**Kick-off: six-axis industrial robot arm**

Our cell builders need a floor-mounted six-axis arm for handling small parts beside machine tools and conveyors. They now buy arms that are too large for this work. We plan 1,500 a year, in the middle of the market: cost matters, but not ahead of a dependable arm.

**Work**
- Payload 6 kg, its centre of mass up to 50 mm ahead of the tool face and 50 mm off its axis.
- Reach 1,373 mm from the waist axis to the wrist centre.
- At least 130°/s on the three main axes and 350°/s on the three wrist axes.
- Waist travel at least 300° in all; forearm roll ±180°, wrist bend ±120°, tool face ±360°.
- Repeatability ±0.1 mm.
- 15,000 hours at one cycle every 6 s.

**Safety and upkeep**
- Every axis holds its pose when power drops.
- The three main axes need mechanical end stops.
- Axis positions survive power-off and a battery change.

**Surroundings**
- Factory hall, IP54.
- Our existing cabinet supplies 200 V three-phase, 90 V for brakes, 5 V for position sensors and 24 V for tools.
- The cell plate takes four M16 anchors on a 236 mm square. The finished floor lies 22 mm above it. Its opening is 330 mm wide and runs from 160 mm ahead of the waist axis to 400 mm behind.
- Opening and anchors must be covered, within 700 × 440 mm of floor, yet the anchors must be reachable with the arm standing.
- Tool face to ISO 9409-1-50-4-M6. Tool signals and a 4 mm air line are wanted near the elbow.
- Mass at most 160 kg as delivered, for the cell builders' hoists.

Each arm ships with a light, non-working display gun on its tool face, for showing the cell. The user removes it before fitting a payload.

Processes and suppliers are open.

## Design

## What the load asks of each joint

The worst static pose is the arm stretched out level. My link estimates are 20 kg for the upper arm, 19 for the elbow, 9 for the forearm and 3 for the wrist, each with its drives. About J2:

20 × 0.23 + 19 × 0.65 + 9 × 0.98 + 3 × 1.23 + 6 × 1.37 = 37.7 kg·m, or about 370 N·m.

The payload's centre lies √(150² + 50²) = 158 mm from the J5 axis, so it asks 9.3 N·m there.

| Axis | Static need, N·m | Motor × ratio, N·m | Joint rating, N·m | Top speed |
|---|---|---|---|---|
| J1 waist | none | 8 × 141 = 1,128 | 490 | 150°/s |
| J2 shoulder | 370 | 8 × 141 = 1,128 | 412 | 160°/s |
| J3 elbow | 107 | 2 × 141 = 282 | 167 | 170°/s |
| J4 roll | 10 | 0.64 × 58.5 = 37 | 34 | 400°/s |
| J5 bend | 10 | 0.64 × 60 = 38 | 17 | 400°/s |
| J6 flange | 3 | 0.32 × 50 = 16 | 11 | 520°/s |

On J1, J2, J3 and J5 the reducer sets the rating. J1 turns about 48 kg·m² when stretched; 490 N·m brings that to 130°/s in about 0.2 s.

## Links and the choices between them

The shoulder stands 150 mm ahead of the waist, the upper arm is 600 mm, and the forearm line runs 100 mm above the elbow axis and 615 mm to the wrist centre.

| Choice | Taken | Alternative, and why it loses |
|---|---|---|
| Elbow drive | at the elbow | At the shoulder with a parallel rod: takes a 3.8 kg motor, 22 N·m, off J2, but adds a rod and joints and limits folding |
| Waist drive | hollow reducer, motor beside it | Coaxial motor: its 130 mm body fills the centre, so the cables must wind round the outside through 340° |
| Roll drive | three spur stages round a hollow spindle | The strain-wave unit used at J5: its input shaft fills the centre that the wrist cables need |
| J6 motor | in the wrist, across the J5 axis | In the forearm beside J5's motor: saves only about 1 N·m at J2, and needs shafts and bevel gears through J5 |
| J6 leads | flat, 1 mm thick | Round, 5 mm: at 7.5 diameters they need 40 mm to their outside; the cover has 37 mm inside |

## Keeping the upper arm light and stiff

The upper arm stands to the left, while the forearm runs in the waist's plane. The 37 kg beyond the arm therefore twist it with 37 × 9.81 × 0.115 = 42 N·m. A closed box under the cable channel resists this. In iron it would gain about 17 kg at 0.28 m, 47 N·m, which uses up J2's reserve, so it is aluminium.

Ten M10 bolts at 52 mm radius hold it to J2. Peak torque of 1,029 N·m asks 1,029 / 0.052 = 19.8 kN of friction. At 30 kN preload and 0.15 friction they give 45 kN.

## A waist that turns 340° and then stops

A 24-tooth pinion drives a hollow 104-tooth gear on the reducer's input; with 32.54:1 behind it, the total is 141:1. The harness rises through a fixed pipe of 44 mm bore.

A 16 mm dog under the turret, in a polyurethane bush, meets a steel post one degree beyond either limit. Peak torque gives 1,225 / 0.138 = 8.9 kN. On the post's 16 × 25 mm section, 27.5 mm below the contact, that is 8,900 × 27.5 / 1,067 = 230 MPa, below the 345 of S355 plate this thick. A run-in at full speed may bend the post, which two bolts make replaceable. The arm then brings ½ × 48 × 2.62² = 165 J, besides the rotor's share; that the bent post still stops it must be worked out. J2 and J3 have polyurethane buffers two degrees beyond their limits, which need the same sum.

## Roll, bend and the leads between them

J4's spindle runs in a crossed-roller bearing in front and a ball bearing behind. The gear teeth aren't ground after hardening, so the meshes need play: 0.06, 0.05 and 0.085 mm from the spindle back to the motor. At the forearm that makes 5 arc minutes, or ±0.074 mm at the flange with the wrist bent square.

J5's motor lies across the forearm and drives a strain-wave unit by a 20:24 belt. It slides ±2 mm to tension the belt. A hollow trunnion carries the wrist's other side, and its 60 mm cup holds J6's two flat leads as a clock spring. I estimate a least flexing radius of 13 mm; the leads are to be bought for 10 million bends on 10 mm.

## Pieces, materials and processes at 1,500 a year

| Pieces | Material | Process and what it asks |
|---|---|---|
| Base, turret | cast iron | sand cast and milled; 1.2° draft, metal left on seats |
| Upper arm, elbow housing and lid, gearbox cover, forearm, fork covers, wrist body, gun head | aluminium A356 | sand cast and milled; cores need openings |
| J1 and J4 gears | 16MnCr5 | turned, hobbed, carburised; seats ground |
| Cable pipe, spindle, trunnion, J5 hub, pulley shaft, tool flange | steel C45 | turned; bearing and seal seats ground |
| Connector panel, cable guard, nut plate, bearing retainer | S235 | laser cut; guard bent |
| Clamp saddles | DC01 | laser cut, bent |
| Harness cover, stop post | S355 | laser cut; cover bent |
| J6 housing, motor plate, remaining gun parts | aluminium 6061-T6 | milled, turned or sawn |
| Gun rod | hardened shaft steel | sawn, neck ground |
| Foot cover halves | ABS | vacuum formed; sloping walls |
| Cable spool | acetal | injection moulded, one slide |
| Gaskets; battery board | foam; FR4 | die cut; etched |

Sand casting suits the cored boxes at this volume. The two iron castings sit low, where J2 doesn't lift them.

Motors with brakes and absolute encoders, reducers, bearings, seals, belt and connectors are bought.

## The harness

Twelve motor cables, the tool cable and the air line enter behind the base. A clamp under the deck keeps J1's twist from the connectors. Ten lines go on past the shoulder in a 20 mm bundle, loop to the upper arm, and arch over the elbow axis so that the loop's length hardly changes. The shoulder loop bends to about 57 mm by estimate, eight diameters of its thickest cable, so it needs robot-grade cable. A loose turn in the forearm takes J4's roll.

## Assembly and service

The pipe, J1 reducer and centre gear go into the base. A round and a diamond pin guide the turret, with its seal, down over bearing and pipe. J2 and the upper arm follow. The J4 shafts enter the elbow already meshed, because their wheels and bearings overlap. Then come forearm, wrist, J5 drive, J6 unit, flat leads and fork covers, and last the harness clamps, panel and gun. The parts on the panel's back are to be potted once they are wired, before the panel closes the base.

On site the anchors are tightened before the foot cover slides in as two halves. Grease ports and battery cells are reached from outside. Pins or marks set the axes to zero.

## Check against the brief

| Target | Verdict |
|---|---|
| 6 kg payload | Joint torques met on estimated masses: J2 holds 370 of 412 N·m; castings to be tested |
| 1,373 mm reach | Met: 150 + 600 + √(100² + 615²) = 1,373 |
| Speeds | Met: at least 150 and 400°/s against 130 and 350 |
| Travel | Met: 340° in all against 300°; ±200°, ±140°, ±450° against ±180°, ±120°, ±360° |
| ±0.1 mm | Not shown: J4's play may use ±0.074 and J1's gears 0.09 / 78 / 32.54 × 1,373 / 2 = ±0.024, leaving 0.002 for all else; J4's gears must be ground for less play, then the arm tested |
| 15,000 h | To be tested: 9.0 million cycles on leads specified for 10 million, if J5 bends once a cycle; the life of reducers, bearings, gears, belt and round cables is still to be calculated |
| Holding, end stops | Brake on every axis, stops on J1 to J3; to be tested |
| Positions kept | To be tested through a cell change: with the cabinet off, taking out one of the four series cells loses them unless the board gets a capacitor |
| IP54 | To be tested on drives, motors, plugs, battery case and, once potted, the parts in the base, which is open to the floor |
| Supply, anchors, tool face, elbow services | Met: 200, 90, 5 and 24 V; M16 holes on 236 mm; four M6 on 50 mm; 12-pole socket and 4 mm union |
| Floor 700 × 440 mm | Met: 626 × 392, over the 560 × 330 opening |
| 160 kg | Met by estimate: 143 kg with gun and cover |
| Mid-market cost | Not costed: drives and castings must be quoted at 1,500 a year |

Weak spots that stay open: J2's reserve is thin, and J2 needs a larger reducer if the weighed links exceed it. A payload added with the gun still on would take nearly all of that reserve and overload J5, with about 10 + 8 N·m against 17, so the gun needs a warning label. J4 to J6 rely on the controller's limits, without hard stops; these limits must be proved on the first arm. The base's cable space drains through its open foot, so the electrical parts in it are to be potted. The cables run on unbroken through the waist and shoulder loops, so one that fails anywhere takes its connector with it, and that connector's other cables must be cut and wired to a new one; the buyer is still to be asked whether plugs above the deck are wanted.

Varnish wouldn't make that IP54, and the window behind the panel has no room for a box: it leaves 4 mm beside the battery board and 0.5 mm beside the battery case. So the board and the backs of the connectors and battery case are to be potted, with a compound too stiff to run, which isn't in the model yet. The board's screw heads stand 9.6 mm behind the panel and the connectors' backs 9 mm; compound to 13 mm covers them by 3.4 and 4 mm. The battery case's back gets 3 mm. That will leave no bare contact in the base, and the potted parts must pass the IP54 test before release.

design.py (build123d, millimetres) builds the pieces and their assembly, and ends with product, the parts list, where each made piece names the folder of its shop programs. Its other words: bodies: what moves as one, the first standing still; joins: how the copies of a body hold; joints: a tree, each at 0 in the pose drawn; couples: gears, screws, belts and cables; cables: drawn only; order: each copy with the way it comes from, and how far; show: about six seconds of the product at work; stands: false if it is held, hung or bolted down; mounted: what a wall, door or bench holds; yearly: how many are made in a year; spec: the ratings, loads, sizes and flows of such a product; drives: what moves each axis; tools: tool points with their payload; unit: two parts of one bought reducer or screw. Part 1 of 4:

FILE: design.py
"""Six-axis industrial robot arm: 6 kg payload, 1373 mm reach, with a display gun on its flange."""
import functools
import math
from collections import namedtuple

from build123d import *


# ---------------------------------------------------------------- axes
# In every link's own frame x points forward, y to the robot's left and z up.
SHOULDER_Z, SHOULDER_X, UPPER_ARM, ELBOW_RISE, FOREARM, FLANGE_X = 450, 150, 600, 100, 615, 100
POSE = {"J1": 0, "J2": -52, "J3": -64.5, "J4": 0, "J5": -50, "J6": -6}
LIMITS = {"J1": (-170, 170), "J2": (-90, 160), "J3": (-70, 145), "J4": (-200, 200), "J5": (-140, 140), "J6": (-450, 450)}
OVERRUN = 2  # degrees from a limit of J2 or J3 to its buffer

LINK = {"base": Rot(0, 0, -90)}
LINK["turret"] = LINK["base"] * Rot(0, 0, POSE["J1"])
LINK["upper arm"] = LINK["turret"] * Pos(SHOULDER_X, 0, SHOULDER_Z) * Rot(0, POSE["J2"], 0)
LINK["elbow"] = LINK["upper arm"] * Pos(0, 0, UPPER_ARM) * Rot(0, -POSE["J3"], 0) * Pos(0, 0, ELBOW_RISE)
LINK["forearm"] = LINK["elbow"] * Rot(POSE["J4"], 0, 0)
LINK["wrist"] = LINK["forearm"] * Pos(FOREARM, 0, 0) * Rot(0, -POSE["J5"], 0)
LINK["flange"] = LINK["wrist"] * Rot(POSE["J6"], 0, 0)
X, Y, Z = Vector(1, 0, 0), Vector(0, 1, 0), Vector(0, 0, 1)

# ---------------------------------------------------------------- kinds of size lists
Bolts = namedtuple("Bolts", "link spots up d length grip sunk", defaults=(0,))  # spots: where the heads bear
Turned = namedtuple("Turned", "outer inner", defaults=((),))  # steps (diameter, length) from z = 0
# spots: where they leave the piece that they are pressed into; about: the round fit about which a diamond pin clocks its mate
Pins = namedtuple("Pins", "link spots up d length deep about", defaults=(None,))
Gear = namedtuple("Gear", "module teeth start end thinned", defaults=(0.03,))  # thinned: this gear's share of the backlash, once hardened
Ring = namedtuple("Ring", "bore outside width")
Motor = namedtuple("Motor", "square length brake cap spigot circle bolt flange shaft reach key")
Cyclo = namedtuple("Cyclo", "outside flange spigot depth carrier face input seal")
Socket = namedtuple("Socket", "thread z side outlet", defaults=(X, -Y))  # thread 0: a flat socket, whose plug's cable leaves toward outlet

SCREW = {3: (0.5, 3.4, 5.5, 2.5), 4: (0.7, 4.5, 7, 3), 5: (0.8, 5.5, 8.5, 4), 6: (1, 6.6, 10, 5), 8: (1.25, 9, 13, 6),
         10: (1.5, 11, 16, 8), 12: (1.75, 13.5, 18, 10), 16: (1.5, 18, 24, 14)}  # pitch, clearance hole, head, key
TAP_DRILL = {3: 2.5, 4: 3.3, 5: 4.2, 6: 5, 8: 6.8, 10: 8.5, 12: 10.2, 16: 14.5}
DRAFT, LEAD_IN, MOUTH, PILOT_PLAY, SLIP, FLOAT = 1.2, 0.5, 0.8, 0.04, 0.01, 0.3  # FLOAT: end room of each shaft's sliding bearing
EDGE_BREAK = 0.3  # on cut edges that a hand meets, by chamfer mill or tumbling; it isn't drawn
TUBE_PRESS, PRESS, RING_FIT, JOURNAL = 0.09, 0.045, 0.012, 0.006  # interference of turned tubes, ground pins, outer rings and dowels, inner rings


def polar(radius, angles, u=0, v=0):
    return [(u + radius * math.cos(math.radians(a)), v + radius * math.sin(math.radians(a))) for a in angles]


def beside(centre, angle, radius, ahead):
    """The point at a radius and angle about centre, moved anticlockwise along the tangent."""
    return polar(ahead, [angle + 90], *polar(radius, [angle], *centre)[0])[0]


def spaced(count, first=0):
    return [first + 360 * k / count for k in range(count)]


def on_x(x, points):
    return [Vector(x, u, v) for u, v in points]


def on_y(y, points):
    return [Vector(u, y, v) for u, v in points]


def on_z(z, points):
    return [Vector(u, v, z) for u, v in points]


# ---------------------------------------------------------------- bought drives, sizes
BIG = Motor(130, 148, 46, 38, 110, 145, 8, 12, 16, 58, 5)  # J1, J2
MID = Motor(90, 104, 34, 28, 80, 100, 6, 10, 14, 50, 5)  # J3
SMALL = Motor(60, 78, 26, 20, 50, 70, 4, 6, 8, 34, 2)  # J4, J5
TINY = Motor(40, 82, 20, 18, 30, 46, 3, 5, 8, 25, 2)  # J6
MOTOR_SOCKETS = {BIG: (Socket(20, -62), Socket(16, -126)), MID: (Socket(20, -50), Socket(16, -88)),  # power and brake, encoder
                 SMALL: (Socket(0, -36), Socket(0, -65)), TINY: (Socket(0, -34, X, -Z), Socket(0, -72, -X, -Z))}
ROUND_PLUG, FLAT_PLUG, FLAT_SOCKET_H = 30, (20, 10, 8), 3  # length; length, width and height
J2_UNIT = Cyclo(190, 22, 160, 20, 136, 46, 28, 82)
J3_UNIT = Cyclo(145, 20, 120, 28, 100, 34, 24, 44)
J1_CASE, J1_SPIGOT, J1_CARRIER, J1_INPUT = 222, 186, 168, 60  # spigot, carrier and input
WAVE_CASE, WAVE_OUTPUT, WAVE_HOLLOW, WAVE_CAM = 70, 45, 16, 50  # strain wave unit of size 20
WAVE_SEAT, WAVE_HUB, WAVE_BACK, WAVE_SPIGOT = 1.5, (11.5, 21.5), 29.5, 3  # depths behind its output face
B6812, B6907, B6900, B6805, CROSS_ROLLER = Ring(60, 78, 10), Ring(35, 55, 10), Ring(10, 22, 6), Ring(25, 37, 7), Ring(60, 90, 13)
PIPE_SEAL, J4_SEAL, WRIST_SEAL = Ring(50, 68, 8), Ring(70, 85, 7), Ring(40, 50, 4)

# ---------------------------------------------------------------- base
DRUM_R, DRUM_TOP, DRUM_ROOM_R, DECK_Z, ROOF_Z, J1_SEAT_Z = 142, 228, 134, 204, 218, 222
FOOT_HALF, FOOT_BACK, FOOT_T, FOOT_H, ANCHOR_HALF = 136, -176, 18, 44, 118  # foot under the cover
COVER_PADS = [(x, k * y) for x, y in ((-152, 119), (122, 91)) for k in (-1, 1)]
BOX_X, BOX_HALF, WINDOW_HALF, WINDOW_Z = -160, 101, 80, 76
NOTCH_Y, NOTCH_Z, NOTCHES = 126, (150, 180), [(5, 75), (-75, -12)]  # datum notches in the drum's left side
GREASE_Z, NIPPLE_X, GREASE_X, NIPPLE_FLAT_Z = 212, 133, 76, 196
RIM_HOLES = polar(125, [a for a in spaced(12, 15) if abs(a - 180) > 30])
DOG, DOG_AT, J1_BUFFER = (16, 55), (137, 16), Ring(16, 26, 14)  # the dog's buffer meets the post one degree beyond either limit of J1
POST_AT = (-DOG_AT[0], -DOG_AT[1])
POST_T, POST_WIDE, POST_FOOT, POST_Z = 25, 16, (46, 14), (224, 277)  # the post holds peak torque, bends in a run-in at full speed, and is then replaced
J1_ZERO, ZERO_PIN = polar(118, [214])[0], 6  # a pin through turret and base sets J1 to zero
PIPE = Turned([(50 + TUBE_PRESS, 16), (54, 4), (50, 131)], [(44, 151)])
BASE_CLAMP, BASE_BUNDLE = (40, -40), 26  # under the deck a clamp keeps J1's twist from the connectors
PANEL_T, PANEL_HALF, PANEL_Z = 5, 96, (64, 222)
SOCKETS = [(38, 170), (38, 104)]  # power, signal; size 16B bulkhead housings
SOCKET_CUT, SOCKET_HOLES, SOCKET_BODY = (82, 35), (103, 32), (93, 43)
BATTERY_AT, BATTERY_CUT, BOARD_AT, BOARD_SIZE, EARTH_AT = (-52, 112), 56, (-47, 178), (58, 40), (60, 137)
BOARD_HOLES = [(u, v) for u in (-24.5, 24.5) for v in (-15.5, 15.5)]
TRAY_X, TRAY_HALF, TRAY_Z, TRAY_FIELD, TRAY_RIM, TRAY_T = (-432, 186), 192, (22, 61), FOOT_H, 26, 3  # the skirt ends on the raised floor of the cell
TRAY_LIP, TRAY_SEAM = (4, 10), 0.6  # the cover comes off in halves to either side, which frees the anchor bolts

# ---------------------------------------------------------------- turret
TURRET_Z, DISC_R, DISC_TOP, DOME_R, DOME_TOP = 280, 125, 328, 93, 362
UPRIGHT_R, J2_SEAT_Y, MOTOR_SEAT_Y = 103, 58, 3
J1_MOTOR_Z, GEAR_ROOM_R, GEAR_ROOM_TOP, PINION_BORE, PINION_FLOOR = 376, 83, 336, 44, 304
CENTRE_GEAR_Z = 318
CENTRE_TEETH, J1_TEETH = Gear(1.5, 104, 0, 14), Gear(1.5, 24, 0, 16, 0.06)
J1_OFFSET = CENTRE_TEETH.module * (CENTRE_TEETH.teeth + J1_TEETH.teeth) / 2
CENTRE_GEAR = Turned([(159, 14), (66, 4), (B6812.bore + JOURNAL, 10)], [(J1_INPUT, 4), (53, 24)])
J1_PINION = Turned([(39, 16), (30, 37)], [(BIG.shaft, 53)])
GUARD_Y, GUARD_Z, GUARD_T, GUARD_X, GUARD_TOP, GUARD_FOOT = 38, 359, 5, (-124, -28), 482, 24
GUARD_WINDOW, GUARD_WINDOW_HALF, GUARD_CLAMP = (-58, 452), 22, (-84, 404)
WAIST_BORE, WAIST_Z, BUNDLE_AT, BUNDLE = 42, (361, 382), (-5, 7), 20
EYE_AT, EYE_SEAT = (SHOULDER_X, 26, SHOULDER_Z + 100), 36
J2_STOP_R, J2_STOP_FACES, J2_STOP_Y, J2_BUFFER = (101.5, 128), (227, 250), 83, (25, 30)  # block on the turret that the upper arm's two buffers meet

# ---------------------------------------------------------------- upper arm
ARM_IN, ARM_OUT, ARM_BELLY, HUB_Y, HUB_SEAT_Y, PAD_Y, CHANNEL_Y = 100, 137, 87, 142, 140, 144, 122
HUB_FLATS, HUB_CORNER = 96, 16
ARM_OUTLINE = [*((*at, HUB_CORNER) for at in polar((HUB_FLATS - HUB_CORNER) / math.cos(math.radians(15)), spaced(12, 195)[:6])),
               (46, 58, 48), (571, 240, -500), (24, 430, 48), (51, 628, 16), (0, 602, 69),
               (-48, 626, 16), (-22, 430, 42), (-562, 240, -500), (-40, 50, 48)]  # circles (x, z, r) that the outline wraps
BELLY_OUTLINE = [(78, 108, 6), (571, 240, -502), (63, 474, 5), (-55, 474, 5), (-562, 240, -502), (-66, 110, 6)]
J2_BOSS_R, J2_CAP_R, J3_BOSS_R, J2_BOLT_SEAT, J3_BOLT_SEAT = 68, 33, 52, (80, 125), 86
CHANNEL_HALF, POCKET_HALF, POCKETS, ARM_CLAMPS = 23, 40, [(87, 202), (446, 540)], (140, 497)
COVER_T, COVER_HALF, COVER_FLAT, COVER_LIPS = 2.5, 44, (196, 444), ((36, 38), (30, 58))  # lips: angle, length
BLOCK, SADDLE_T, SADDLE_HALF, SADDLE_HOLE, TIE_EDGE = (40, 20, 38), 2, 37, 30, 9
ARM_CLAMP_HOLES = [(k * SADDLE_HOLE, z) for z in ARM_CLAMPS for k in (-1, 1)]
J2_LUG_Y, J2_BUFFER_R, J3_DOG_R, J3_DOG_ANGLE, J3_BUFFER = 61, 112, 92, 305, Ring(16, 32, 24)

# ---------------------------------------------------------------- elbow; its frame lies on the J4 line
J3_SEAT_Y, J3_HUB_R, J3_MOTOR_Y = 70, 77, -9
GEARBOX_BACK, GEARBOX_FLOOR, GEARBOX_FACE, GEARBOX_FRONT, J4_MOTOR_X = 50, 76, 124, 160, 54
ELBOW_LEFT, ELBOW_RIGHT, ELBOW_WALL = 44, -45, 9
ELBOW_SIDE = [(70, -48, 6), (70, 87, 6), (-36, 86, 14), (-92, 16, 14), (-96, -48, 10)]
ELBOW_ROOM = [(52, -28, 8), (52, 78, 8), (-31, 77, 8), (-83, 12, 8), (-86, -28, 8)]
ELBOW_LID = [(47, -17, 6), (47, 79, 6), (-33, 79, 6), (-85, 14, 6), (-87, -17, 6)]
LID_HOLLOW = [(31, -13, 6), (43, -1, 6), (43, 63, 6), (31, 75, 6), (-10, 75, 6), (-48, 54, 6), (-81, 12.5, 6), (-82, 1, 6), (-68, -13, 6)]
LID_SCREWS, LID_SEAT_Y, LID_TOP, LID_WALL = [(41, -11), (41, 73), (-30, 73), (-80, -11)], 42, 64, 4
INLET_AT, INLET_SPREAD, ELBOW_CLAMP_Y, LID_FIN = (23, 22), 1.15, 84, 8  # the cables fan out from the clamp, each to its own hole in the grommet
GROMMET_AT, GROMMET_BORE, AIR_AT, TOOL_SOCKET_X, TOOL_SOCKET_Z = (-4, 34), 30, (26, 60), 8, 84
J3_STOP, J3_STOP_Y = (22, 28), 90  # length and width of the two blocks that the dog's buffer meets
J3_ZERO = polar(86, [232])[0]  # from the J3 axis: a pin through upper arm and elbow sets J3 to zero
RING_TEETH, SECOND_TEETH = Gear(1.5, 80, 0, 14), Gear(1.5, 17, 31, 48)  # J4 gear train
WHEEL_TEETH, FIRST_TEETH, J4_TEETH = Gear(1, 65, 0, 10, 0.025), Gear(1, 17, 19, 32, 0.025), Gear(1, 20, 13, 25, 0.06)
TRAIN_ANGLES = (197.5, 92, 234)


def centres(a, b):
    return a.module * (a.teeth + b.teeth) / 2


SECOND_AT = polar(centres(RING_TEETH, SECOND_TEETH), TRAIN_ANGLES[:1])[0]
FIRST_AT = polar(centres(WHEEL_TEETH, FIRST_TEETH), TRAIN_ANGLES[1:2], *SECOND_AT)[0]
J4_MOTOR_AT = polar(centres(WHEEL_TEETH, J4_TEETH), TRAIN_ANGLES[2:], *FIRST_AT)[0]
SHAFT_X, SPINDLE_X, RING_GEAR_X, WHEEL_XS, J4_PINION_X = 70, 66, 103, (79, 91), 64
# Each pinion shaft's rear bearing is pressed onto it and slides in the housing; the front one is pressed into the cover and slides on the shaft
FIRST_SHAFT = Turned([(10 + JOURNAL, 6), (12 + PRESS, 13), (19, 13), (12, 22), (10 - JOURNAL, 6)])
SECOND_SHAFT = Turned([(10 + JOURNAL, 6), (12 + PRESS, 25), (28.5, 17), (12, 6), (10 - JOURNAL, 6)])
J4_WHEEL = Turned([(67, 10)], [(12, 10)])
J4_PINION = Turned([(17, 13), (22, 12)], [(SMALL.shaft, 25)])
J4_SEAT_RUN_OUT = 12  # the motor's seat runs out through the gearbox's right side
J4_GLAND = (54, 1.2, 1.5)  # diameter and depth of the recess, cord of its O-ring
RING_GEAR = Turned([(123, 14), (68, 7)], [(45, 21)])
SPINDLE = Turned([(35 + JOURNAL, 10), (37.5, 16), (40, 9), (37.5, 4), (45 - SLIP, 19.5), (60 + JOURNAL, 12.5), (70, 11), (95, 12)], [(24, 64), (46, 30)])
SPINDLE_KEY, KEYSEAT_R = (14, 9, 16, 112, 5.5), 3.25  # DIN 6885 B: width, height, length, place, depth in the shaft
KEY_FLOOR = RING_GEAR.inner[0][0] / 2 - SPINDLE_KEY[4]
KEY_ROOF = KEY_FLOOR + SPINDLE_KEY[1] + 0.3
RETAINER, RETAINER_NIP = Ring(80, 129, 5), 0.2  # the cover is relieved, so that the retainer bears on the outer ring alone
COVER_BORES = [(CROSS_ROLLER.outside - RING_FIT, 137), (J4_SEAL.outside, 144.5), (74, 147), (100, GEARBOX_FRONT)]  # diameter, up to x

# ---------------------------------------------------------------- forearm
TUBE_X, FORK_X, NECK_R = 160, 365, 48
NECK_ROOM, NECK_DOWELS = [(34, 178), (43, 190), (43, 345), (36, 362), (36, 400)], polar(41, (0, 180))  # radius, x
NECK_GROMMET_X = (364, 372)  # it grips the cables beyond the slack for J4
CHEEK_IN, CHEEK_OUT, CHEEK_R, FORK_ROOM, J5_MOTOR_Y = 43, 56, 42, (379, 480, 37), -50
CROTCH = [(488, 52), (526, 12)]  # x, z: clears the wrist body, the tool and its screws at full bend
COVER_OUTLINE = [(374, -36, 8), (497, 0, 45), (FOREARM, 0, 41), (497, 0, 45), (374, 36, 8)]
FORK_SCREWS = [(374, -36), (374, 36), (497, -37), (497, 37)]
GASKET_T, GASKET_FREE, SHIM, FORK_COVER_WALL = 1, 1.5, 8, 4  # shims at the screws stop the foam at GASKET_T
CABLE_COVER, BELT_COVER = (28, 13, 18), (41, 27, 33)  # height, height of the bevel's foot, end of the flat face beyond the J5 axis
BELT_PITCH, BELT_TEETH, PULLEY_TEETH, BELT_Y, BELT_TAKE_UP = 3, 140, (20, 24), (-80.5, -89.5), 2
PULLEY_HUB, PULLEY_LENGTH = (16, 8), 20
J5_MOTOR_X = FOREARM - BELT_PITCH * (BELT_TEETH - sum(PULLEY_TEETH) / 2) / 2
TRUNNION_SEAT = 40
TRUNNION_T, CUP = 5, Ring(60, 64, 8.5)  # the trunnion's flange and rim are the cup of J5's clock spring
TRUNNION = Turned([(25 + JOURNAL, 7), (28, 4), (TRUNNION_SEAT - PILOT_PLAY, 12), (CUP.outside, TRUNNION_T + CUP.width)], [(18, 28), (CUP.bore, CUP.width)])
COUNTERSUNK, HEAD_SUNK = 2.24, 0.2  # ISO 10642 head in diameters, and how far it lies under the cup's floor
PULLEY_SHAFT, PULLEY_KEY = Turned([(12, 1.5), (SMALL.shaft - SLIP, 29.5)]), (2, 2, 20, 20, 1.2)  # key to DIN 6885 A

# ---------------------------------------------------------------- clock spring: J6's two flat leads cross J5 in it, sizes
RIBBON_T, RIBBON_W, RIBBON_ROOM = 1, 8, 0.5  # thickness, width, room at each edge
RIBBON_Y = CHEEK_OUT + TRUNNION_T + RIBBON_ROOM + RIBBON_W / 2
LAYERS = {("J6", "power"): 1, ("J6", "signal"): -1}  # outer and inner ribbon
FEED_ANGLE, FEED_R = 100, 26  # the ribbons run into the cup on this tangent about the J5 axis
GATE_ANGLE, GATE = FEED_ANGLE + 23, 28  # the gap for them in the rim
RIBBON_CLIP_AHEAD, COUPLING_AHEAD, COUPLING_PITCH = 41, 82, 12  # along the tangent, and across it
COUPLING, COUPLING_PLUG = (9, 20), (8, 8)  # diameter and length of an in-line socket, and of the ribbon's plug where it stands out
CLIP_R, RIBBON_CLIP_R, CLIP_W, CLIP_FOOT = COUPLING[0] / 2 + 1, RIBBON_Y - CHEEK_OUT, 10, 5.5  # CLIP_FOOT: from the loop to the screw
SPOOL_R, SPOOL_WALL, SPOOL_DRAFT, SPOOL_WAIST_Y = 8.9, 2, 0.6, 36  # its stem, which runs in the trunnion's bore
SPOOL_FLANGE, SPOOL_FLANGE_T, SPOOL_FLANGE_Y = 61, 1.5, RIBBON_Y + RIBBON_W / 2 + RIBBON_ROOM
GROOVE, GROOVE_MOUTH, GROOVE_WRAP, GROOVE_RIB = 1.8, 150, 180, 1.6  # between stem and rib it grips both ribbons; angles in the wrist's frame
SPOOL_WINDOW, SPOOL_NOTCH, SPOOL_NOTCH_Y = 9, 9, 31  # ways into and out of the stem; the window passes the ribbons' plugs
SPOOL_PIN, SPOOL_PIN_Y, SPOOL_PIN_PLAY = (5, 45), 24, 0.3  # a pin in the J6 motor plate turns the spool with the wrist
CATCH, CATCH_BARB, CATCH_SLIT, CATCH_Y = 1.5, 0.8, 1.2, (22, 34)  # the finger that snaps behind the pin, on the side that the ribbons don't load; y of its barb and root

# ---------------------------------------------------------------- wrist and tool
WRIST_BACK, WRIST_FACE, WRIST_HALF, WRIST_HIGH, J5_OUTPUT_Y, WRIST_SEAT_Y, WRIST_WALL_Y = -65, 51, 40, 43, -49.5, -37, -30
J5_SEAT_Y, J5_SEAL_Y = J5_OUTPUT_Y - WAVE_SEAT, -49
J5_HUB = Turned([(WAVE_HOLLOW - PILOT_PLAY, WAVE_SPIGOT), (WRIST_SEAL.bore - PILOT_PLAY, WRIST_SEAT_Y - J5_OUTPUT_Y)])
J6_OUTPUT_X, J6_FLANGE_T, J6_R, J6_SEAL_X, J6_END, TIE_X = 79.5, 11, 39, 83, 93, -14
J6_SPIGOT, J6_GLAND = (74, 4), 1.2  # the housing's spigot presses an O-ring onto the floor of its seat in the wrist
MOTOR_PLATE = Turned([(WAVE_CASE - PILOT_PLAY, 6)], [(TINY.spigot, 6)])
TOOL_FLANGE = Turned([(WAVE_HOLLOW - PILOT_PLAY, WAVE_SPIGOT), (WRIST_SEAL.bore, 9), (63, 11.5)])  # ISO 9409-1-50-4-M6
FLANGE_RECESS = (31.5, 10.5)  # 6.5 of its depth stay free above the screw heads
FLANGE_DOWEL, FLANGE_PIN = (0, 25), (6, 16)  # place and size of the tool's diamond pin, which enters the flange's 6 H7 hole
ADAPTER = Turned([(31.5 - PILOT_PLAY, 3), (74, 12), (68 - PILOT_PLAY, 32)], [(20, 47)])
SLEEVE_X, STEM_X, HEAD_X, HEAD_END, GUN_X = 112, 250, 343, 446, 394
SLEEVE = Turned([(74, 158)], [(68, 158)])
STEM = Turned([(68 + TUBE_PRESS, 20), (58, HEAD_X - STEM_X - 30), (54, 10), (50 + TUBE_PRESS, 14)], [(52, HEAD_X - STEM_X - 15), (42, 29)])
HEAD_Y, HEAD_HALF = (-60, 44), 47
GUN_SHAFT, GUN_Y, JAW, ROD_Y, ROD_TILT, ROD = 20, (-92, 146), (108, 16), 130, 9, (6, 266)
ROD_NECK = (5, 56)
NOSE = Turned([(38, 42), (32, 6)], [(GUN_SHAFT + 0.1, 48)])
COLLAR = Turned([(36, 14)], [(GUN_SHAFT + 0.1, 14)])
REAR_CAP = Turned([(44, 36), (36, 4)], [(GUN_SHAFT + 0.1, 40)])

# ---------------------------------------------------------------- bolt patterns
# Every screw is set with thread locker, which also seals those that reach grease; the gearbox joint has liquid sealant. Neither is drawn
CORNERS, HUB_WASHER, END_WASHER = spaced(4, 45), Ring(10.5, 18, 1.6), Ring(3.2, 12, 1)
PANEL_X, FIN_X = BOX_X - PANEL_T, INLET_AT[0] - BLOCK[2] / 2
J6_SEAT_X, J6_MOTOR_X = J6_OUTPUT_X - WAVE_SEAT, J6_OUTPUT_X - WAVE_BACK - 6
# Clips of the two couplings and of the ribbons: along the feed, across it, the loop's radius, the side of the foot
CLIPS = [*((COUPLING_AHEAD, way * COUPLING_PITCH / 2, CLIP_R, way) for way in LAYERS.values()), (RIBBON_CLIP_AHEAD, 0, RIBBON_CLIP_R, -1)]
CLIP_HOLES = [beside((FOREARM, 0), FEED_ANGLE, FEED_R + aside + way * (r + CLIP_FOOT), ahead) for ahead, aside, r, way in CLIPS]
BOLTS = {
    "J1 carrier bolt": Bolts("base", on_z(276, polar(66, spaced(9, 20))), Z, 10, 70, 276 - J1_SEAT_Z, 12),
    "Foot cover screw": Bolts("base", on_z(FOOT_H + TRAY_T, COVER_PADS), Z, 4, 10, TRAY_T),
    "Stop post bolt": Bolts("base", on_z(POST_Z[0] + POST_FOOT[1], polar(32, (90, 270), *POST_AT)), Z, 12, 35, POST_FOOT[1]),
    "Base clamp screw": Bolts("base", on_z(DECK_Z - SADDLE_T, polar(SADDLE_HOLE, (0, 180), *BASE_CLAMP)), -Z, 5, 10, SADDLE_T),
    "Panel screw": Bolts("base", on_x(PANEL_X, [(y, z) for y in (-89, 89) for z in (74, 137, 212)]), -X, 5, 12, PANEL_T),
    "Socket screw": Bolts("base", on_x(PANEL_X - 4, [(y + i * SOCKET_HOLES[0] / 2, z + k * SOCKET_HOLES[1] / 2) for y, z in SOCKETS for i in (-1, 1) for k in (-1, 1)]), -X, 4, 8, 4),
    "Battery case screw": Bolts("base", on_x(PANEL_X - 3, [(BATTERY_AT[0], BATTERY_AT[1] + k * 33) for k in (-1, 1)]), -X, 3, 8, 3),
    "Board screw": Bolts("base", on_x(PANEL_X + 11.6, [(BOARD_AT[0] + u, BOARD_AT[1] + v) for u, v in BOARD_HOLES]), X, 3, 8, 1.6),
    "Earth screw": Bolts("base", on_x(PANEL_X - 1, [EARTH_AT]), -X, 5, 8, 1),
    "Centre gear screw": Bolts("turret", on_z(CENTRE_GEAR_Z + 8, polar(41, spaced(6))), Z, 5, 16, 8, 6),
    "J1 case bolt": Bolts("turret", on_z(DISC_TOP - 4, polar(102, [58, 70, 86, 102, 118, 134, 166, 186, 206, 222, 318, 336])), Z, 8, 60, DISC_TOP - 4 - TURRET_Z, 6),
    "J1 motor bolt": Bolts("turret", on_z(J1_MOTOR_Z + BIG.flange, polar(BIG.circle / 2, CORNERS, 0, -J1_OFFSET)), Z, 8, 25, BIG.flange),
    "J2 motor bolt": Bolts("turret", on_y(MOTOR_SEAT_Y - BIG.flange, polar(BIG.circle / 2, CORNERS, SHOULDER_X, SHOULDER_Z)), -Y, 8, 25, BIG.flange),
    "J2 case bolt": Bolts("turret", on_y(J2_SEAT_Y + J2_UNIT.flange, polar(87.5, spaced(16, 11.25), SHOULDER_X, SHOULDER_Z)), Y, 8, 35, J2_UNIT.flange),
    "J1 pinion screw": Bolts("turret", on_z(CENTRE_GEAR_Z - 3, [(0, -J1_OFFSET)]), -Z, 6, 16, 3),
    "J2 input screw": Bolts("turret", on_y(MOTOR_SEAT_Y + BIG.reach + 12, [(SHOULDER_X, SHOULDER_Z)]), Y, 6, 25, 12),
    "J3 input screw": Bolts("elbow", on_y(J3_MOTOR_Y + MID.reach + 12, [(0, -ELBOW_RISE)]), Y, 6, 25, 12),
    "Guard screw": Bolts("turret", on_z(GUARD_Z + GUARD_T, [(-46, 22), (-76, 22)]), Z, 6, 16, GUARD_T),
    "Guard clamp screw": Bolts("turret", on_y(GUARD_Y + GUARD_T + SADDLE_T, [(GUARD_CLAMP[0] + k * SADDLE_HOLE, GUARD_CLAMP[1]) for k in (-1, 1)]), Y, 5, 8, SADDLE_T),
    "J2 hub bolt": Bolts("upper arm", on_y(HUB_SEAT_Y + HUB_WASHER.width, polar(52, [mid + 21 * k for mid in (88, 268) for k in range(-2, 3)])), Y, 10, 55, 36 + HUB_WASHER.width),
    "J2 pin screw": Bolts("upper arm", on_y(HUB_SEAT_Y, polar(50, [-2, 178])), Y, 8, 50, 36),
    "J3 hub bolt": Bolts("upper arm", on_y(HUB_SEAT_Y + HUB_WASHER.width, polar(32, [mid + 36 * k for mid in (22, 202) for k in range(-1, 2)], 0, UPPER_ARM)), Y, 10, 55, 36 + HUB_WASHER.width),
    "Harness cover screw": Bolts("upper arm", on_y(PAD_Y + COVER_T, [(x, z) for x in (-34, 34) for z in (220, 428)]), Y, 8, 20, COVER_T),
    "Arm clamp screw": Bolts("upper arm", on_y(CHANNEL_Y + SADDLE_T, ARM_CLAMP_HOLES), Y, 5, 16, SADDLE_T),
    "J3 case bolt": Bolts("elbow", on_y(J3_SEAT_Y + J3_UNIT.flange, polar(66.5, spaced(12, 15), 0, -ELBOW_RISE)), Y, 6, 35, J3_UNIT.flange),
    "J3 motor bolt": Bolts("elbow", on_y(J3_MOTOR_Y - MID.flange, polar(MID.circle / 2, CORNERS, 0, -ELBOW_RISE)), -Y, 6, 20, MID.flange),
    "J4 motor screw": Bolts("elbow", on_x(J4_MOTOR_X - SMALL.flange, polar(SMALL.circle / 2, CORNERS, *J4_MOTOR_AT)), -X, 4, 12, SMALL.flange),
    "Gearbox bolt": Bolts("elbow", on_x(GEARBOX_FRONT - 5, [(82, 32), (82, -32), (38, 79), (38, -79), (-26, 79), (-26, -79), (-80, 63), (-118, 27), (-118, -45), (-78, -77)]), X, 5, 40, 31, 5),
    "Retainer bolt": Bolts("elbow", on_x(GEARBOX_FRONT - 6, polar(59, spaced(6, 30))), X, 5, 35, 30, 6),
    "Elbow lid screw": Bolts("elbow", on_y(LID_TOP, LID_SCREWS), Y, 4, 30, LID_TOP - LID_SEAT_Y),
    "Elbow clamp screw": Bolts("elbow", on_x(FIN_X + SADDLE_T, [(ELBOW_CLAMP_Y, INLET_AT[1] + k * SADDLE_HOLE) for k in (-1, 1)]), X, 5, 10, SADDLE_T),
    "Spindle bolt": Bolts("forearm", on_x(TUBE_X - 6.5, polar(41, spaced(8, 22.5))), -X, 5, 16, 6.5, 5.5),
    "J5 motor screw": Bolts("forearm", on_y(J5_MOTOR_Y + SMALL.flange, polar(SMALL.circle / 2, CORNERS, J5_MOTOR_X)), Y, 4, 20, SMALL.flange + CHEEK_OUT + J5_MOTOR_Y),
    "J5 case screw": Bolts("forearm", on_y(J5_OUTPUT_Y - WAVE_BACK, polar(32, spaced(8), FOREARM)), -Y, 3, 35, WAVE_BACK - WAVE_SEAT),
    "Pulley shaft screw": Bolts("forearm", on_y(J5_OUTPUT_Y - WAVE_HUB[0] + END_WASHER.width, [(FOREARM, 0)]), Y, 3, 8, END_WASHER.width + 0.5),
    "Clip screw": Bolts("forearm", on_y(CHEEK_OUT + 2, CLIP_HOLES), Y, 4, 8, 2),
    "Trunnion screw": Bolts("forearm", on_y(CHEEK_OUT + TRUNNION_T - HEAD_SUNK, polar(24.5, CORNERS, FOREARM)), Y, 4, 12, TRUNNION_T - HEAD_SUNK),
    "Left cover screw": Bolts("forearm", on_y(CHEEK_OUT + GASKET_T + 5, FORK_SCREWS), Y, 4, 12, 5 + GASKET_T),
    "Right cover screw": Bolts("forearm", on_y(-CHEEK_OUT - GASKET_T - 5, FORK_SCREWS), -Y, 4, 12, 5 + GASKET_T),
    "J5 output screw": Bolts("wrist", on_y(WRIST_WALL_Y, polar(12, spaced(8))), Y, 4, 25, WRIST_WALL_Y - J5_OUTPUT_Y),
    "J6 housing screw": Bolts("wrist", on_x(WRIST_FACE + 6, [(y, z) for y in (-31, 31) for z in (-34.5, 34.5)]), X, 5, 16, 6, 5),
    "J6 case screw": Bolts("wrist", on_x(J6_MOTOR_X, polar(32, spaced(8))), -X, 3, 40, J6_SEAT_X - J6_MOTOR_X),
    "J6 motor screw": Bolts("wrist", on_x(J6_MOTOR_X - TINY.flange, polar(TINY.circle / 2, CORNERS)), -X, 3, 10, TINY.flange),
    "J6 output screw": Bolts("flange", on_x(FLANGE_X - FLANGE_RECESS[1], polar(12, spaced(8))), X, 4, 16, FLANGE_X - FLANGE_RECESS[1] - J6_OUTPUT_X),
    "Adapter bolt": Bolts("flange", on_x(FLANGE_X + 33, polar(25, CORNERS)), X, 6, 40, 33, 11),
}
SLEEVE_SCREW_X, SLEEVE_SCREW_ANGLES = 134, spaced(4, 12)
DIAMOND_LAND, DIAMOND_PLAY, DIAMOND_ANGLE = 0.2, 0.03, 30  # a diamond pin's head: width of its two lands in diameters, play across them, slope of its flanks
PIN_ROOM = 0.5  # between a pin's free end and the floor of its blind hole, which keeps it from creeping out
TURRET_PINS, GEARBOX_PINS, NECK_PINS = on_z(TURRET_Z, polar(102, [10, 150])), on_x(GEARBOX_FACE, [(-119, 0), (82, 0)]), on_x(TUBE_X, NECK_DOWELS)  # round, diamond
DOWELS = {
    "J1 carrier dowel": Pins("base", on_z(J1_SEAT_Z, polar(66, [80])), Z, 8, 20, 11, Z * J1_SEAT_Z),
    "Turret dowel": Pins("turret", TURRET_PINS[:1], -Z, 8, 40, 18),  # the pair leads the turret before its bearing seat and seal engage
    "Turret diamond pin": Pins("turret", TURRET_PINS[1:], -Z, 8, 40, 18, TURRET_PINS[0]),
    "Gearbox dowel": Pins("elbow", GEARBOX_PINS[:1], X, 5, 20, 10),
    "Gearbox diamond pin": Pins("elbow", GEARBOX_PINS[1:], X, 5, 20, 10, GEARBOX_PINS[0]),
    "J2 dowel": Pins("upper arm", on_y(J2_SEAT_Y + J2_UNIT.face, polar(54, [22])), -Y, 10, 26, 13, Y * (J2_SEAT_Y + J2_UNIT.face)),
    "J3 dowel": Pins("upper arm", on_y(J3_SEAT_Y + J3_UNIT.face, polar(36, [112], 0, UPPER_ARM)), -Y, 10, 26, 13, Vector(0, J3_SEAT_Y + J3_UNIT.face, UPPER_ARM)),
    "Forearm dowel": Pins("forearm", NECK_PINS[:1], -X, 5, 16, 10),
    "Forearm diamond pin": Pins("forearm", NECK_PINS[1:], -X, 5, 16, 10, NECK_PINS[0]),
    "J6 dowel": Pins("wrist", on_x(WRIST_FACE, [(22, 37.5)]), X, 4, 12, 7),
    "Spool pin": Pins("wrist", on_x(J6_MOTOR_X, [(SPOOL_PIN_Y, 0)]), -X, *SPOOL_PIN, MOTOR_PLATE.outer[0][1]),
    "Stop dog": Pins("turret", on_z(TURRET_Z, [DOG_AT]), -Z, *DOG, DOG[1] - J1_BUFFER.width),
    "J3 stop dog": Pins("upper arm", on_y(ARM_IN, polar(J3_DOG_R, [J3_DOG_ANGLE], 0, UPPER_ARM)), -Y, *DOG, 29),
}
MARK = (2, 1)  # diameter and depth of the dots that line up across J2 and the wrist axes at zero, for mastering
MARKS = {
    "Turret": [((SHOULDER_X, 50, SHOULDER_Z + UPRIGHT_R), Z)],
    "Upper arm": [((0, J2_LUG_Y, 110), -Y)],
    "Gearbox cover": [((GEARBOX_FRONT, 54, 0), X)],
    "Forearm": [((TUBE_X + 4, NECK_R, 0), Y), ((FOREARM + CHEEK_R, 47, 0), X)],
    "Wrist body": [((CHEEK_R + 3, WRIST_HALF + 0.5, 0), Y)],
    "J6 housing": [((J6_END, 35, 0), X)],
    "Tool flange": [((TOOL_FLANGE.outer[-1][0] / 2, 0, 19), X)],
}


# ---------------------------------------------------------------- modelling helpers
def level(z):
    return Plane.XY.offset(z)


def side(y):
    return Plane.XZ.offset(-y)


def across(x):
    return Plane.YZ.offset(x)


def facing(at, z_dir, x_dir=None):
    return Plane(origin=at, z_dir=z_dir, x_dir=x_dir).location


def wrapped(circles, inset=0):
    """Tangent points (in, middle, out) of the outline that runs anticlockwise round circles (u, v, r); r < 0 is a hollow."""
    normals = [math.atan2(b[1] - a[1], b[0] - a[0]) - math.acos((a[2] - b[2]) / math.dist(a[:2], b[:2])) for a, b in zip(circles, [*circles[1:], circles[0]])]
    arcs = []
    for k, (u, v, r) in enumerate(circles):
        sweep = (normals[k] - normals[k - 1]) % math.tau - (math.tau if r < 0 else 0)
        arcs.append(polar(r - inset, [math.degrees(normals[k - 1] + sweep * f) for f in (0, 0.5, 1)], u, v))
    return arcs


def outline(circles, inset=0):
    arcs = wrapped(circles, inset)
    return Wire([e for a, b in zip(arcs, [*arcs[1:], arcs[0]]) for e in (Edge.make_three_point_arc(*a), Edge.make_line(a[2], b[0]))])


def rounded(corners):
    """The circles that round the corners (u, v, r) of an anticlockwise polygon."""
    circles = []
    for k, (u, v, r) in enumerate(corners):
        a, b = ((Vector(*p[:2]) - Vector(u, v)).normalized() for p in (corners[k - 1], corners[(k + 1) % len(corners)]))
        centre = Vector(u, v) + (a + b).normalized() * (r / math.sin(math.radians(a.get_angle(b)) / 2))
        circles.append((centre.X, centre.Y, math.copysign(r, b.cross(a).Z)))
    return circles


def oblong(u0, u1, v0, v1, r):
    return [(u1 - r, v0 + r, r), (u1 - r, v1 - r, r), (u0 + r, v1 - r, r), (u0 + r, v0 + r, r)]


def lean(height):
    return abs(height) * math.tan(math.radians(DRAFT))


def lofted(plane, circles, *levels):
    """A solid through one outline at levels (height, inset)."""
    return Solid.make_loft([plane(h) * outline(circles, inset) for h, inset in levels], ruled=True)


def soften(solid, plane, radius):
    """Rounds the edges that lie in a plane."""
    return solid.fillet(radius, [e for e in solid.edges() if all(abs(plane.to_local_coords(e @ f).Z) < 1e-4 for f in (0, 0.5, 1))]) if radius else solid


def drafted(plane, circles, start, end, edge=0, inset=0):
    """An outline drawn from start to end with the moulding draft, its far edge rounded."""
    return soften(lofted(plane, circles, (start, inset), (end, inset + lean(end - start))), plane(end), edge)


def prism(plane, circles, start, end, inset=0):
    return Solid.extrude(plane(start) * Face(outline(circles, inset)), plane(end).origin - plane(start).origin)


def disc(plane, at, d, start, end):
    a, b = (plane(h).from_local_coords(at) for h in (start, end))
    return Solid.make_cylinder(d / 2, abs(end - start), Plane(a, z_dir=b - a))


def boss(plane, at, r, start, end, edge=0):
    a, b = (plane(h).from_local_coords(at) for h in (start, end))
    return soften(Solid.make_cone(r, r - lean(end - start), abs(end - start), Plane(a, z_dir=b - a)), plane(end), edge)


def roofed(axis, low, high):
    """A slab from low to high along X or Z whose faces fall away with the draft from the parting y = 0."""
    fall, other = lean(200), Z if axis == X else X
    rim = [(low, 0), (low + fall, 200), (high - fall, 200), (high, 0), (high - fall, -200), (low + fall, -200)]
    return Solid.extrude(Face(Wire.make_polygon([axis * h + Y * y - other * 300 for h, y in rim])), other * 600)


def spun(profile):
    """A profile (r, z) revolved about Z."""
    return Solid.revolve(Face(Wire.make_polygon([(r, 0, z) for r, z in profile])), 360, Axis.Z)


def seat(plane, at, d, mouth, floor, lead=MOUTH):
    """A bore with a lead-in at its mouth."""
    a, b = (plane(h).from_local_coords(at) for h in (mouth, floor))
    return spun([(0, 0), (d / 2 + lead, 0), (d / 2, lead), (d / 2, abs(floor - mouth)), (0, abs(floor - mouth))]).moved(facing(a, b - a))


def stepped(steps, way, lead=lambda d: LEAD_IN):
    """The line (r, z) of steps (diameter, length), with a lead-in on each free edge; way is 1 outside, -1 in a bore."""
    line, z = [], 0
    for k, (d, length) in enumerate(steps):
        first, last = (min(lead(d), way * (d - steps[n][0]) / 4) if 0 <= n < len(steps) else lead(d) for n in (k - 1, k + 1))
        line += [(d / 2 - way * first, z), (d / 2, z + first)] if first > 0 else [(d / 2, z)]
        z += length
        line += [(d / 2, z - last), (d / 2 - way * last, z)] if last > 0 else [(d / 2, z)]
    return line


def section(piece):
    """The half section of a turned piece."""
    outer = stepped(piece.outer, 1)
    inner = stepped(piece.inner, -1) or [(0, 0), (0, outer[-1][1])]
    with BuildSketch(Plane.XZ) as half:
        Polygon(*outer, *inner[::-1], align=None)
    return half.sketch


def bores(bolts, profile, at):
    tool = spun(profile)
    return [tool.moved(at.inverse() * facing(p, bolts.up)) for p in bolts.spots]


def tap_depths(bolts):
    """Thread and drill depth under the joint face."""
    pitch = SCREW[bolts.d][0]
    thread = math.ceil(bolts.length - bolts.grip + 2 * pitch)
    return thread, thread + math.ceil(2 * pitch)


def tapped(bolts, at=Location()):
    (thread, deep), core, face = tap_depths(bolts), TAP_DRILL[bolts.d] / 2, -bolts.grip
    return bores(bolts, [(0, face), (bolts.d / 2, face), (bolts.d / 2, face - thread), (core, face - thread), (core, face - deep), (0, face - deep - 0.6 * core)], at)


def counterbore(d):
    return math.ceil(SCREW[d][2] + 1)


def cleared(bolts, at=Location()):
    hole, wide = SCREW[bolts.d][1] / 2, counterbore(bolts.d) / 2
    top = [(hole, 0), (wide, 0), (wide, bolts.sunk), (0, bolts.sunk)] if bolts.sunk else [(hole, 0), (0, 0)]
    return bores(bolts, [(0, -bolts.grip), (hole, -bolts.grip), *top], at)


def drilled(at, up, d, depth):
    return spun([(0, 0), (d / 2, 0), (d / 2, -depth), (0, -depth - 0.3 * d)]).moved(facing(at, up))


def pressed(pins):
    return [drilled(p, pins.up, pins.d - RING_FIT, pins.deep + 1) for p in pins.spots]


def entered(pins, at=Location(), room=PIN_ROOM):
    """The holes that the dowels' free ends slide into."""
    return [drilled(p, -pins.up, pins.d, pins.length - pins.deep + room).moved(at.inverse()) for p in pins.spots]


def zero_marks(name):
    return [drilled(at, up, *MARK) for at, up in MARKS[name]]


def tooth_gaps(gear):
    """What the hob takes from a blank: 20 degree involute teeth, one of them on +x."""
    m, pitch_r = gear.module, gear.module * gear.teeth / 2
    base, root, tip = pitch_r * math.cos(math.radians(20)), pitch_r - 1.25 * m, pitch_r + 1.1 * m
    involute = lambda r: math.degrees(math.sqrt(max(r / base, 1) ** 2 - 1) - math.acos(min(base / r, 1)))
    half = lambda r: 90 / gear.teeth - math.degrees(gear.thinned / 2 / pitch_r) + involute(pitch_r) - involute(r)
    radii = [root + (tip - root) * k / 5 for k in range(6)]
    edges = []
    for a in spaced(gear.teeth):
        rise, fall = ([Vector(*polar(r, [a + way * half(r)])[0]) for r in radii] for way in (-1, 1))
        onward = polar(root, [a + 360 / gear.teeth - half(root)])[0]
        edges += [Edge.make_spline(rise), Edge.make_line(rise[-1], fall[-1]), Edge.make_spline(fall[::-1]), Edge.make_line(fall[0], onward)]
    return Solid.extrude(level(gear.start) * Face(Wire.make_circle(tip + 1), [Wire(edges)]), Z * (gear.end - gear.start))


def key_top(motor):
    return motor.shaft / 2 + 0.4 * motor.key


def keyway(width, top, start, end):
    return Solid.make_box(top, width, end - start, Plane((0, -width / 2, start)))


def bent(line, thickness, radius):
    """The section of bent sheet: line is its left face, radius the inside of each bend."""
    points = [Vector(*p) for p in line]
    ways = [(b - a).normalized() for a, b in zip(points, points[1:])]
    normals = [Vector(w.Y, -w.X) for w in ways]
    mitres = [normals[0], *((a + b) / (1 + a.dot(b)) for a, b in zip(normals, normals[1:])), normals[-1]]
    backs = [p + m * thickness for p, m in zip(points, mitres)]
    face = Face(Wire.make_polygon([*points, *backs[::-1]]))
    for k in range(1, len(points) - 1):
        left = ways[k - 1].cross(ways[k]).Z > 0
        for corner, r in ((points[k], radius + thickness * (not left)), (backs[k], radius + thickness * left)):
            face = face.fillet_2d(r, [face.vertices().sort_by_distance(corner)[0]])
    return face


def cut(*tools):
    add([s for t in tools for s in (t if isinstance(t, list) else [t])], mode=Mode.SUBTRACT)


def along_x(x, at=(0, 0), turn=0):
    return facing((x, *at), X, Y) * Rot(0, 0, turn)


def turned(piece):
    with BuildPart() as part:
        revolve(section(piece), Axis.Z)
    return part.part


O = (0, 0)
J2_AT, J3_AT, J5_AT = (SHOULDER_X, SHOULDER_Z), (0, -ELBOW_RISE), (FOREARM, 0)
ARM_ZERO, ELBOW_ZERO = ((J3_ZERO[0], J3_ZERO[1] + z) for z in (UPPER_ARM, -ELBOW_RISE))
ANCHORS = Bolts("base", on_z(FOOT_T, polar(ANCHOR_HALF * math.sqrt(2), CORNERS)), Z, 16, 50, FOOT_T)  # holes for the site's M16 bolts
NIPPLE = Bolts("base", on_x(NIPPLE_X, [(0, GREASE_Z)]), X, 6, 6, 0)

BASE_EYES = Bolts("base", on_z(DRUM_TOP, [(-138, k * 82) for k in (-1, 1)]), Z, 12, 20.5, 0)  # for eyebolts DIN 580 M12
TURRET_EYE = Bolts("turret", [Vector(EYE_AT)], Z, 12, 20.5, 0)  # the third leg of the lifting sling
TURRET_SIDE_HOLE = Bolts("turret", on_z(304, polar(DISC_R, [79])), on_z(0, polar(1, [79]))[0], 6, 8, 0)  # for the user's cable clamp
J3_PLUG = Bolts("upper arm", on_y(HUB_SEAT_Y, [(0, UPPER_ARM)]), Y, 8, 10, 0)
TOOL_SOCKET = Bolts("elbow", on_z(TOOL_SOCKET_Z, [(TOOL_SOCKET_X, 0)]), Z, 16, 7, 0)
PINION_SCREW = Bolts("elbow", [Vector(0, J4_PINION.outer[0][0] / 2, 5)], Y, 4, 5, 0)
SEAL_WASHERS = BOLTS["Retainer bolt"]._replace(spots=[p - X for p in BOLTS["Retainer bolt"].spots], grip=29, sunk=7)
ROD_SCREW = Bolts("flange", [Z * (GUN_Y[1] - GUN_Y[0])], Z, 5, 14, 0)
HEAD_SCREW = Bolts("flange", on_z(-HEAD_HALF, [(GUN_X, 28)]), -Z, 6, 38, 0)
BOLTS["Grease plug"] = J3_PLUG


def port(link, start, up, radius, depth):
    return Bolts(link, [Vector(start) + up * radius], up, 6, 8, 0), depth


GREASE_PORTS = [
    port("turret", (-76, 0, 0), Z, DOME_TOP, 30),  # J1 outlet
    *(port("turret", (SHOULDER_X, 28, SHOULDER_Z), X.rotate(Axis.Y, -a), UPRIGHT_R + 0.5, 52) for a in (110, 155)),  # J2 outlet and inlet
    port("elbow", (0, 25, -ELBOW_RISE), -X, J3_HUB_R + 0.6, 26),  # J3 inlet
    *(port("elbow", (117, 0, z), Y, 92, 32) for z in (-22, 22)),  # J4 inlet and outlet
]


def grease_ways(link):
    return [tool for plug, depth in GREASE_PORTS if plug.link == link for tool in (*tapped(plug), drilled(plug.spots[0], plug.up, TAP_DRILL[plug.d], depth))]


# ---------------------------------------------------------------- base
def base_skin(stock=0):
    with BuildPart() as skin:
        add(boss(level, O, DRUM_R + lean(stock), -stock, DRUM_TOP))
        add(drafted(level, oblong(BOX_X - 7, -60, -BOX_HALF - 1, BOX_HALF + 1, 9), -stock, DRUM_TOP))
        fillet(skin.edges(Select.NEW), 6)
        fillet(skin.edges().group_by(Axis.Z)[-1], 3)
        add(drafted(level, oblong(FOOT_BACK, FOOT_HALF, -FOOT_HALF, FOOT_HALF, 20), -stock, FOOT_T, 2))
        fillet(skin.edges(Select.NEW), 3)
        add([boss(level, at, 10, FOOT_T - 1, FOOT_H, 2) for at in COVER_PADS[:2]])
        add([drafted(level, [(x, y, 10), (0.85 * x, 0.85 * y, 10)], FOOT_T - 1, FOOT_H, 2) for x, y in COVER_PADS[2:]])
    return skin.part


def base_room(below=1, behind=12):
    with BuildPart() as room:
        add(boss(level, O, DRUM_ROOM_R + lean(below), -below, ROOF_Z, 8))
        cut(boss(level, O, 94, ROOF_Z + 1, DECK_Z, 5), drafted(level, [(150, 0, 13), (-150, POST_AT[1], 52)], ROOF_Z + 1, DECK_Z, 4))
        cut(drafted(level, oblong(NIPPLE_X - 9, 150, -56, 56, 6), ROOF_Z + 1, NIPPLE_FLAT_Z - 8, 4))
        add(drafted(level, oblong(BOX_X + 3, -70, -WINDOW_HALF - 1, WINDOW_HALF + 1, 8), -below, WINDOW_Z + 20))
        add(prism(across, oblong(-WINDOW_HALF, WINDOW_HALF, WINDOW_Z, DECK_Z - 2, 6), -70, BOX_X - behind))
        cut(lofted(side, oblong(-85, 85, NOTCH_Z[0] - 26, NOTCH_Z[1] + 62, 24), (134, 0), (NOTCH_Y - 9, 16)))
    return room.part


PANEL_SEAT = oblong(-BOX_HALF - 12, BOX_HALF + 12, PANEL_Z[0] - 3, DRUM_TOP + 8, 11)
NIPPLE_FLAT = oblong(-52, 52, NIPPLE_FLAT_Z, DRUM_TOP + 12, 11)
POST_SEAT = oblong(POST_AT[0] - 19, POST_AT[0] + 19, POST_AT[1] - POST_FOOT[0] - 0.4, POST_AT[1] + POST_FOOT[0] + 0.4, 5.5)


def make_base():
    with BuildPart() as base:
        add(base_skin())
        cut(base_room())
        cut(prism(across, PANEL_SEAT, BOX_X, BOX_X - 8))
        cut(seat(level, O, J1_CARRIER, DRUM_TOP, J1_SEAT_Z), seat(level, O, 50, J1_SEAT_Z, DECK_Z - 1))
        cut([prism(side, oblong(*span, *NOTCH_Z, 5.5), NOTCH_Y, DRUM_R) for span in NOTCHES])
        cut([drilled(p, Z, 8, 4) for p in on_z(DRUM_TOP, RIM_HOLES)], prism(level, POST_SEAT, POST_Z[0], DRUM_TOP), drilled((*J1_ZERO, DRUM_TOP), Z, ZERO_PIN, 7))
        cut(prism(across, NIPPLE_FLAT, NIPPLE_X, DRUM_R), tapped(NIPPLE), tapped(BASE_EYES), pressed(DOWELS["J1 carrier dowel"]))
        cut(drilled(NIPPLE.spots[0], X, 5, NIPPLE_X - GREASE_X + 2), drilled((GREASE_X, 0, J1_SEAT_Z), Z, 6, 12))  # grease way
        cut(cleared(ANCHORS), *(tapped(BOLTS[name]) for name in ("J1 carrier bolt", "Panel screw", "Foot cover screw", "Stop post bolt", "Base clamp screw")))
    return base.part


def tray_form(inset, bottom):
    """The foot cover's outside, or with the sheet's thickness as inset its inside."""
    rim = oblong(*TRAY_X, -TRAY_HALF, TRAY_HALF, 24)
    field = oblong(TRAY_X[0] + TRAY_RIM, TRAY_X[1] - TRAY_RIM, TRAY_RIM - TRAY_HALF, TRAY_HALF - TRAY_RIM, 18)
    top, floor, out, lip = TRAY_Z[1] - inset, TRAY_FIELD + TRAY_T - inset, TRAY_LIP[0], TRAY_Z[0] + TRAY_LIP[1] - inset
    ribs = [(x, k * (TRAY_HALF - 11)) for x in (TRAY_X[0] + 27, sum(TRAY_X) / 2, TRAY_X[1] - 27) for k in (-1, 1)] + [(TRAY_X[0] + 11, 0), (TRAY_X[1] - 11, 0)]
    with BuildPart() as form:
        add(soften(lofted(level, rim, (bottom, inset + (bottom - TRAY_Z[0]) / 10), (top, inset + (top - TRAY_Z[0]) / 10)), level(top), 7 - inset))
        add([soften(Solid.make_cone(14 - inset - (bottom - TRAY_Z[0]) / 10, 11.5 - inset, top - 6 - bottom, Plane((*at, bottom))), level(top - 6), 5 - inset) for at in ribs])
        add(soften(lofted(level, rim, (bottom, inset - out + (bottom - TRAY_Z[0]) / 10), (lip, inset - out + (lip - TRAY_Z[0]) / 10)), level(lip), 3.5 - inset))
        cut(soften(lofted(level, field, (top + 1, -0.72 * inset), (floor, 5 - 0.72 * inset)), level(floor), 3 + inset))
        fillet(form.faces().sort_by(Axis.Z)[-1].inner_wires()[0].edges(), 5 - inset)
    return form.part


TRAY_HOLE = [(0, 0, DRUM_R + 1.5), (-108, BOX_HALF + 12, -10), (BOX_X - 1, BOX_HALF - 5, 7), (BOX_X - 1, 5 - BOX_HALF, 7), (-108, -BOX_HALF - 12, -10)]
TRAY_RIM_SPOTS = [(TRAY_X[1] - 15, 11), (TRAY_X[1] - 19, TRAY_HALF - 19), (sum(TRAY_X) / 2, TRAY_HALF - 15), (TRAY_X[0] + 19, TRAY_HALF - 19), (TRAY_X[0] + 15, 11)]
TRAY_RIM_HOLES = Bolts("base", on_z(TRAY_Z[1], [(x, k * y) for x, y in TRAY_RIM_SPOTS for k in (-1, 1)]), Z, 4, 0, TRAY_T + 1)  # for screws into the cell's raised floor


def foot_cover(way):
    with BuildPart() as cover:
        add(tray_form(0, TRAY_Z[0]))
        cut(tray_form(TRAY_T, TRAY_Z[0] - 1))
        cut(prism(level, TRAY_HOLE, *TRAY_Z), cleared(BOLTS["Foot cover screw"]), cleared(TRAY_RIM_HOLES))
        split(bisect_by=Plane((0, way * TRAY_SEAM / 2, 0), z_dir=way * Y))
    return cover.part


def make_left_foot_cover():
    return foot_cover(1)


def make_right_foot_cover():
    return foot_cover(-1)


PANEL_AT = along_x(PANEL_X)
PANEL_OUTLINE = oblong(-PANEL_HALF, PANEL_HALF, *PANEL_Z, 5)
PANEL_WINDOWS = [oblong(y - w / 2, y + w / 2, z - h / 2, z + h / 2, 2) for (y, z), (w, h) in [*((at, SOCKET_CUT) for at in SOCKETS), (BATTERY_AT, (BATTERY_CUT, BATTERY_CUT))]]
AIR_INLET_AT, UNION_HOLE, UNION_BACK = (16, 137), 12.5, 16


def make_connector_panel():
    with BuildPart() as panel:
        extrude(Face(outline(PANEL_OUTLINE)), PANEL_T)
        cut([prism(level, window, 0, PANEL_T) for window in PANEL_WINDOWS], cleared(BOLTS["Panel screw"], PANEL_AT))
        cut(*(tapped(BOLTS[name], PANEL_AT) for name in ("Socket screw", "Battery case screw", "Earth screw")))
        with Locations(BOARD_AT), Locations(*BOARD_HOLES):
            Hole(2.1)
        with Locations(AIR_INLET_AT):
            Hole(UNION_HOLE / 2)
    return panel.part


def make_battery_board():
    with BuildPart() as board:
        with BuildSketch():
            Rectangle(*BOARD_SIZE)
            with Locations(*BOARD_HOLES):
                Circle(1.6, mode=Mode.SUBTRACT)
        extrude(amount=1.6)
    return board.part


def make_cable_pipe():
    return turned(PIPE)


POST_HALF = [(POST_FOOT[0], 0, 1), (*POST_FOOT, 1), (POST_WIDE / 2, POST_FOOT[1], 6), (POST_WIDE / 2, POST_Z[1] - POST_Z[0], 2)]
POST_OUTLINE = rounded([*POST_HALF, *((-u, v, r) for u, v, r in POST_HALF[::-1])])
POST_PLACE = along_x(POST_AT[0] - POST_T / 2, (POST_AT[1], POST_Z[0]))


def make_stop_post():
    with BuildPart() as post:
        extrude(Face(outline(POST_OUTLINE)), POST_T)
        cut(cleared(BOLTS["Stop post bolt"], POST_PLACE))
    return post.part


# ---------------------------------------------------------------- turret
def turret_skin(stock=0):
    low = TURRET_Z - 5
    (rear_in, front_in), (rear_out, front_out) = (polar(r, J2_STOP_FACES, *J2_AT) for r in J2_STOP_R)
    stop = rounded([(*at, 2) for at in (rear_in, rear_out, (rear_out[0], DISC_TOP - 8), (front_out[0] - 4, DISC_TOP - 8), front_out, front_in)])
    facet = Face(Wire.make_polygon([(156, 36, TURRET_Z), (126, J2_SEAT_Y - 2, TURRET_Z), (204, J2_SEAT_Y - 2, 350)]))
    upright = [(*J2_AT, UPRIGHT_R + 1), (52, low + 8, 8), (148, low + 8, 8)]
    flank = [(31, low, 8), (33, 332, 14), (68, 349, 6), (68, J1_MOTOR_Z + 6, 5)]
    pedestal = rounded([*flank, *((-u, v, r) for u, v, r in flank[::-1])])
    corbel = [(1, low - 1), (-128, low - 1), (-130, 300), (-170, 358), (-170, 400), (1, 400)]
    with BuildPart() as skin:
        add(disc(level, O, 2 * DISC_R, low - 1, DISC_TOP + 1) & roofed(Z, low - 0.5, DISC_TOP))
        add(disc(level, O, 2 * DOME_R, 300, DOME_TOP + 1) & roofed(Z, low, DOME_TOP))
        add(disc(level, O, WAIST_BORE + 20, 340, WAIST_Z[1] + 1) & roofed(Z, low, WAIST_Z[1] - 0.2))
        add(drafted(side, upright, 0, J2_SEAT_Y - 2, 4).split(Plane(facet), Keep.BOTTOM))
        add(drafted(side, stop, J2_SEAT_Y - 4, J2_STOP_Y))
        add(drafted(side, [(116, low + 8, 8), upright[2], (168, 364, 10), (124, 364, 10)], 0, -45, 4))  # buttress under the J2 motor
        cut(drafted(side, [(134, 296, 6), (143, 296, 6), (160, 360, 6), (131, 360, 6)], -46, -6, 4))
        add(boss(side, J2_AT, J2_UNIT.outside / 2 + 2, J2_SEAT_Y - 4, J2_SEAT_Y + stock))
        add(drafted(side, pedestal, 0, -J1_OFFSET - 68) & Solid.extrude(across(-80) * Face(Wire.make_polygon(corbel)), X * 160))
    return skin.part


def turret_room(below=1):
    return soften(disc(level, O, 2 * GEAR_ROOM_R, TURRET_Z - below, GEAR_ROOM_TOP), level(GEAR_ROOM_TOP), 3)


def motor_seat(motor, at):
    half = motor.square / 2 + 2
    return oblong(at[0] - half, at[0] + half, at[1] - half, at[1] + half, 11)


J1_SEAT = oblong(-78, 78, -176, -28, 11)
GUARD_SEAT = oblong(-116, GUARD_X[1] + 4, 8, 52, 11)
TURRET_SEATS = [(J1_SPIGOT, TURRET_Z, TURRET_Z + 8), (B6812.outside + 2 * SLIP, GEAR_ROOM_TOP, GEAR_ROOM_TOP + B6812.width + FLOAT),
                (PIPE_SEAL.outside, GEAR_ROOM_TOP + B6812.width + FLOAT, GEAR_ROOM_TOP + 19)]
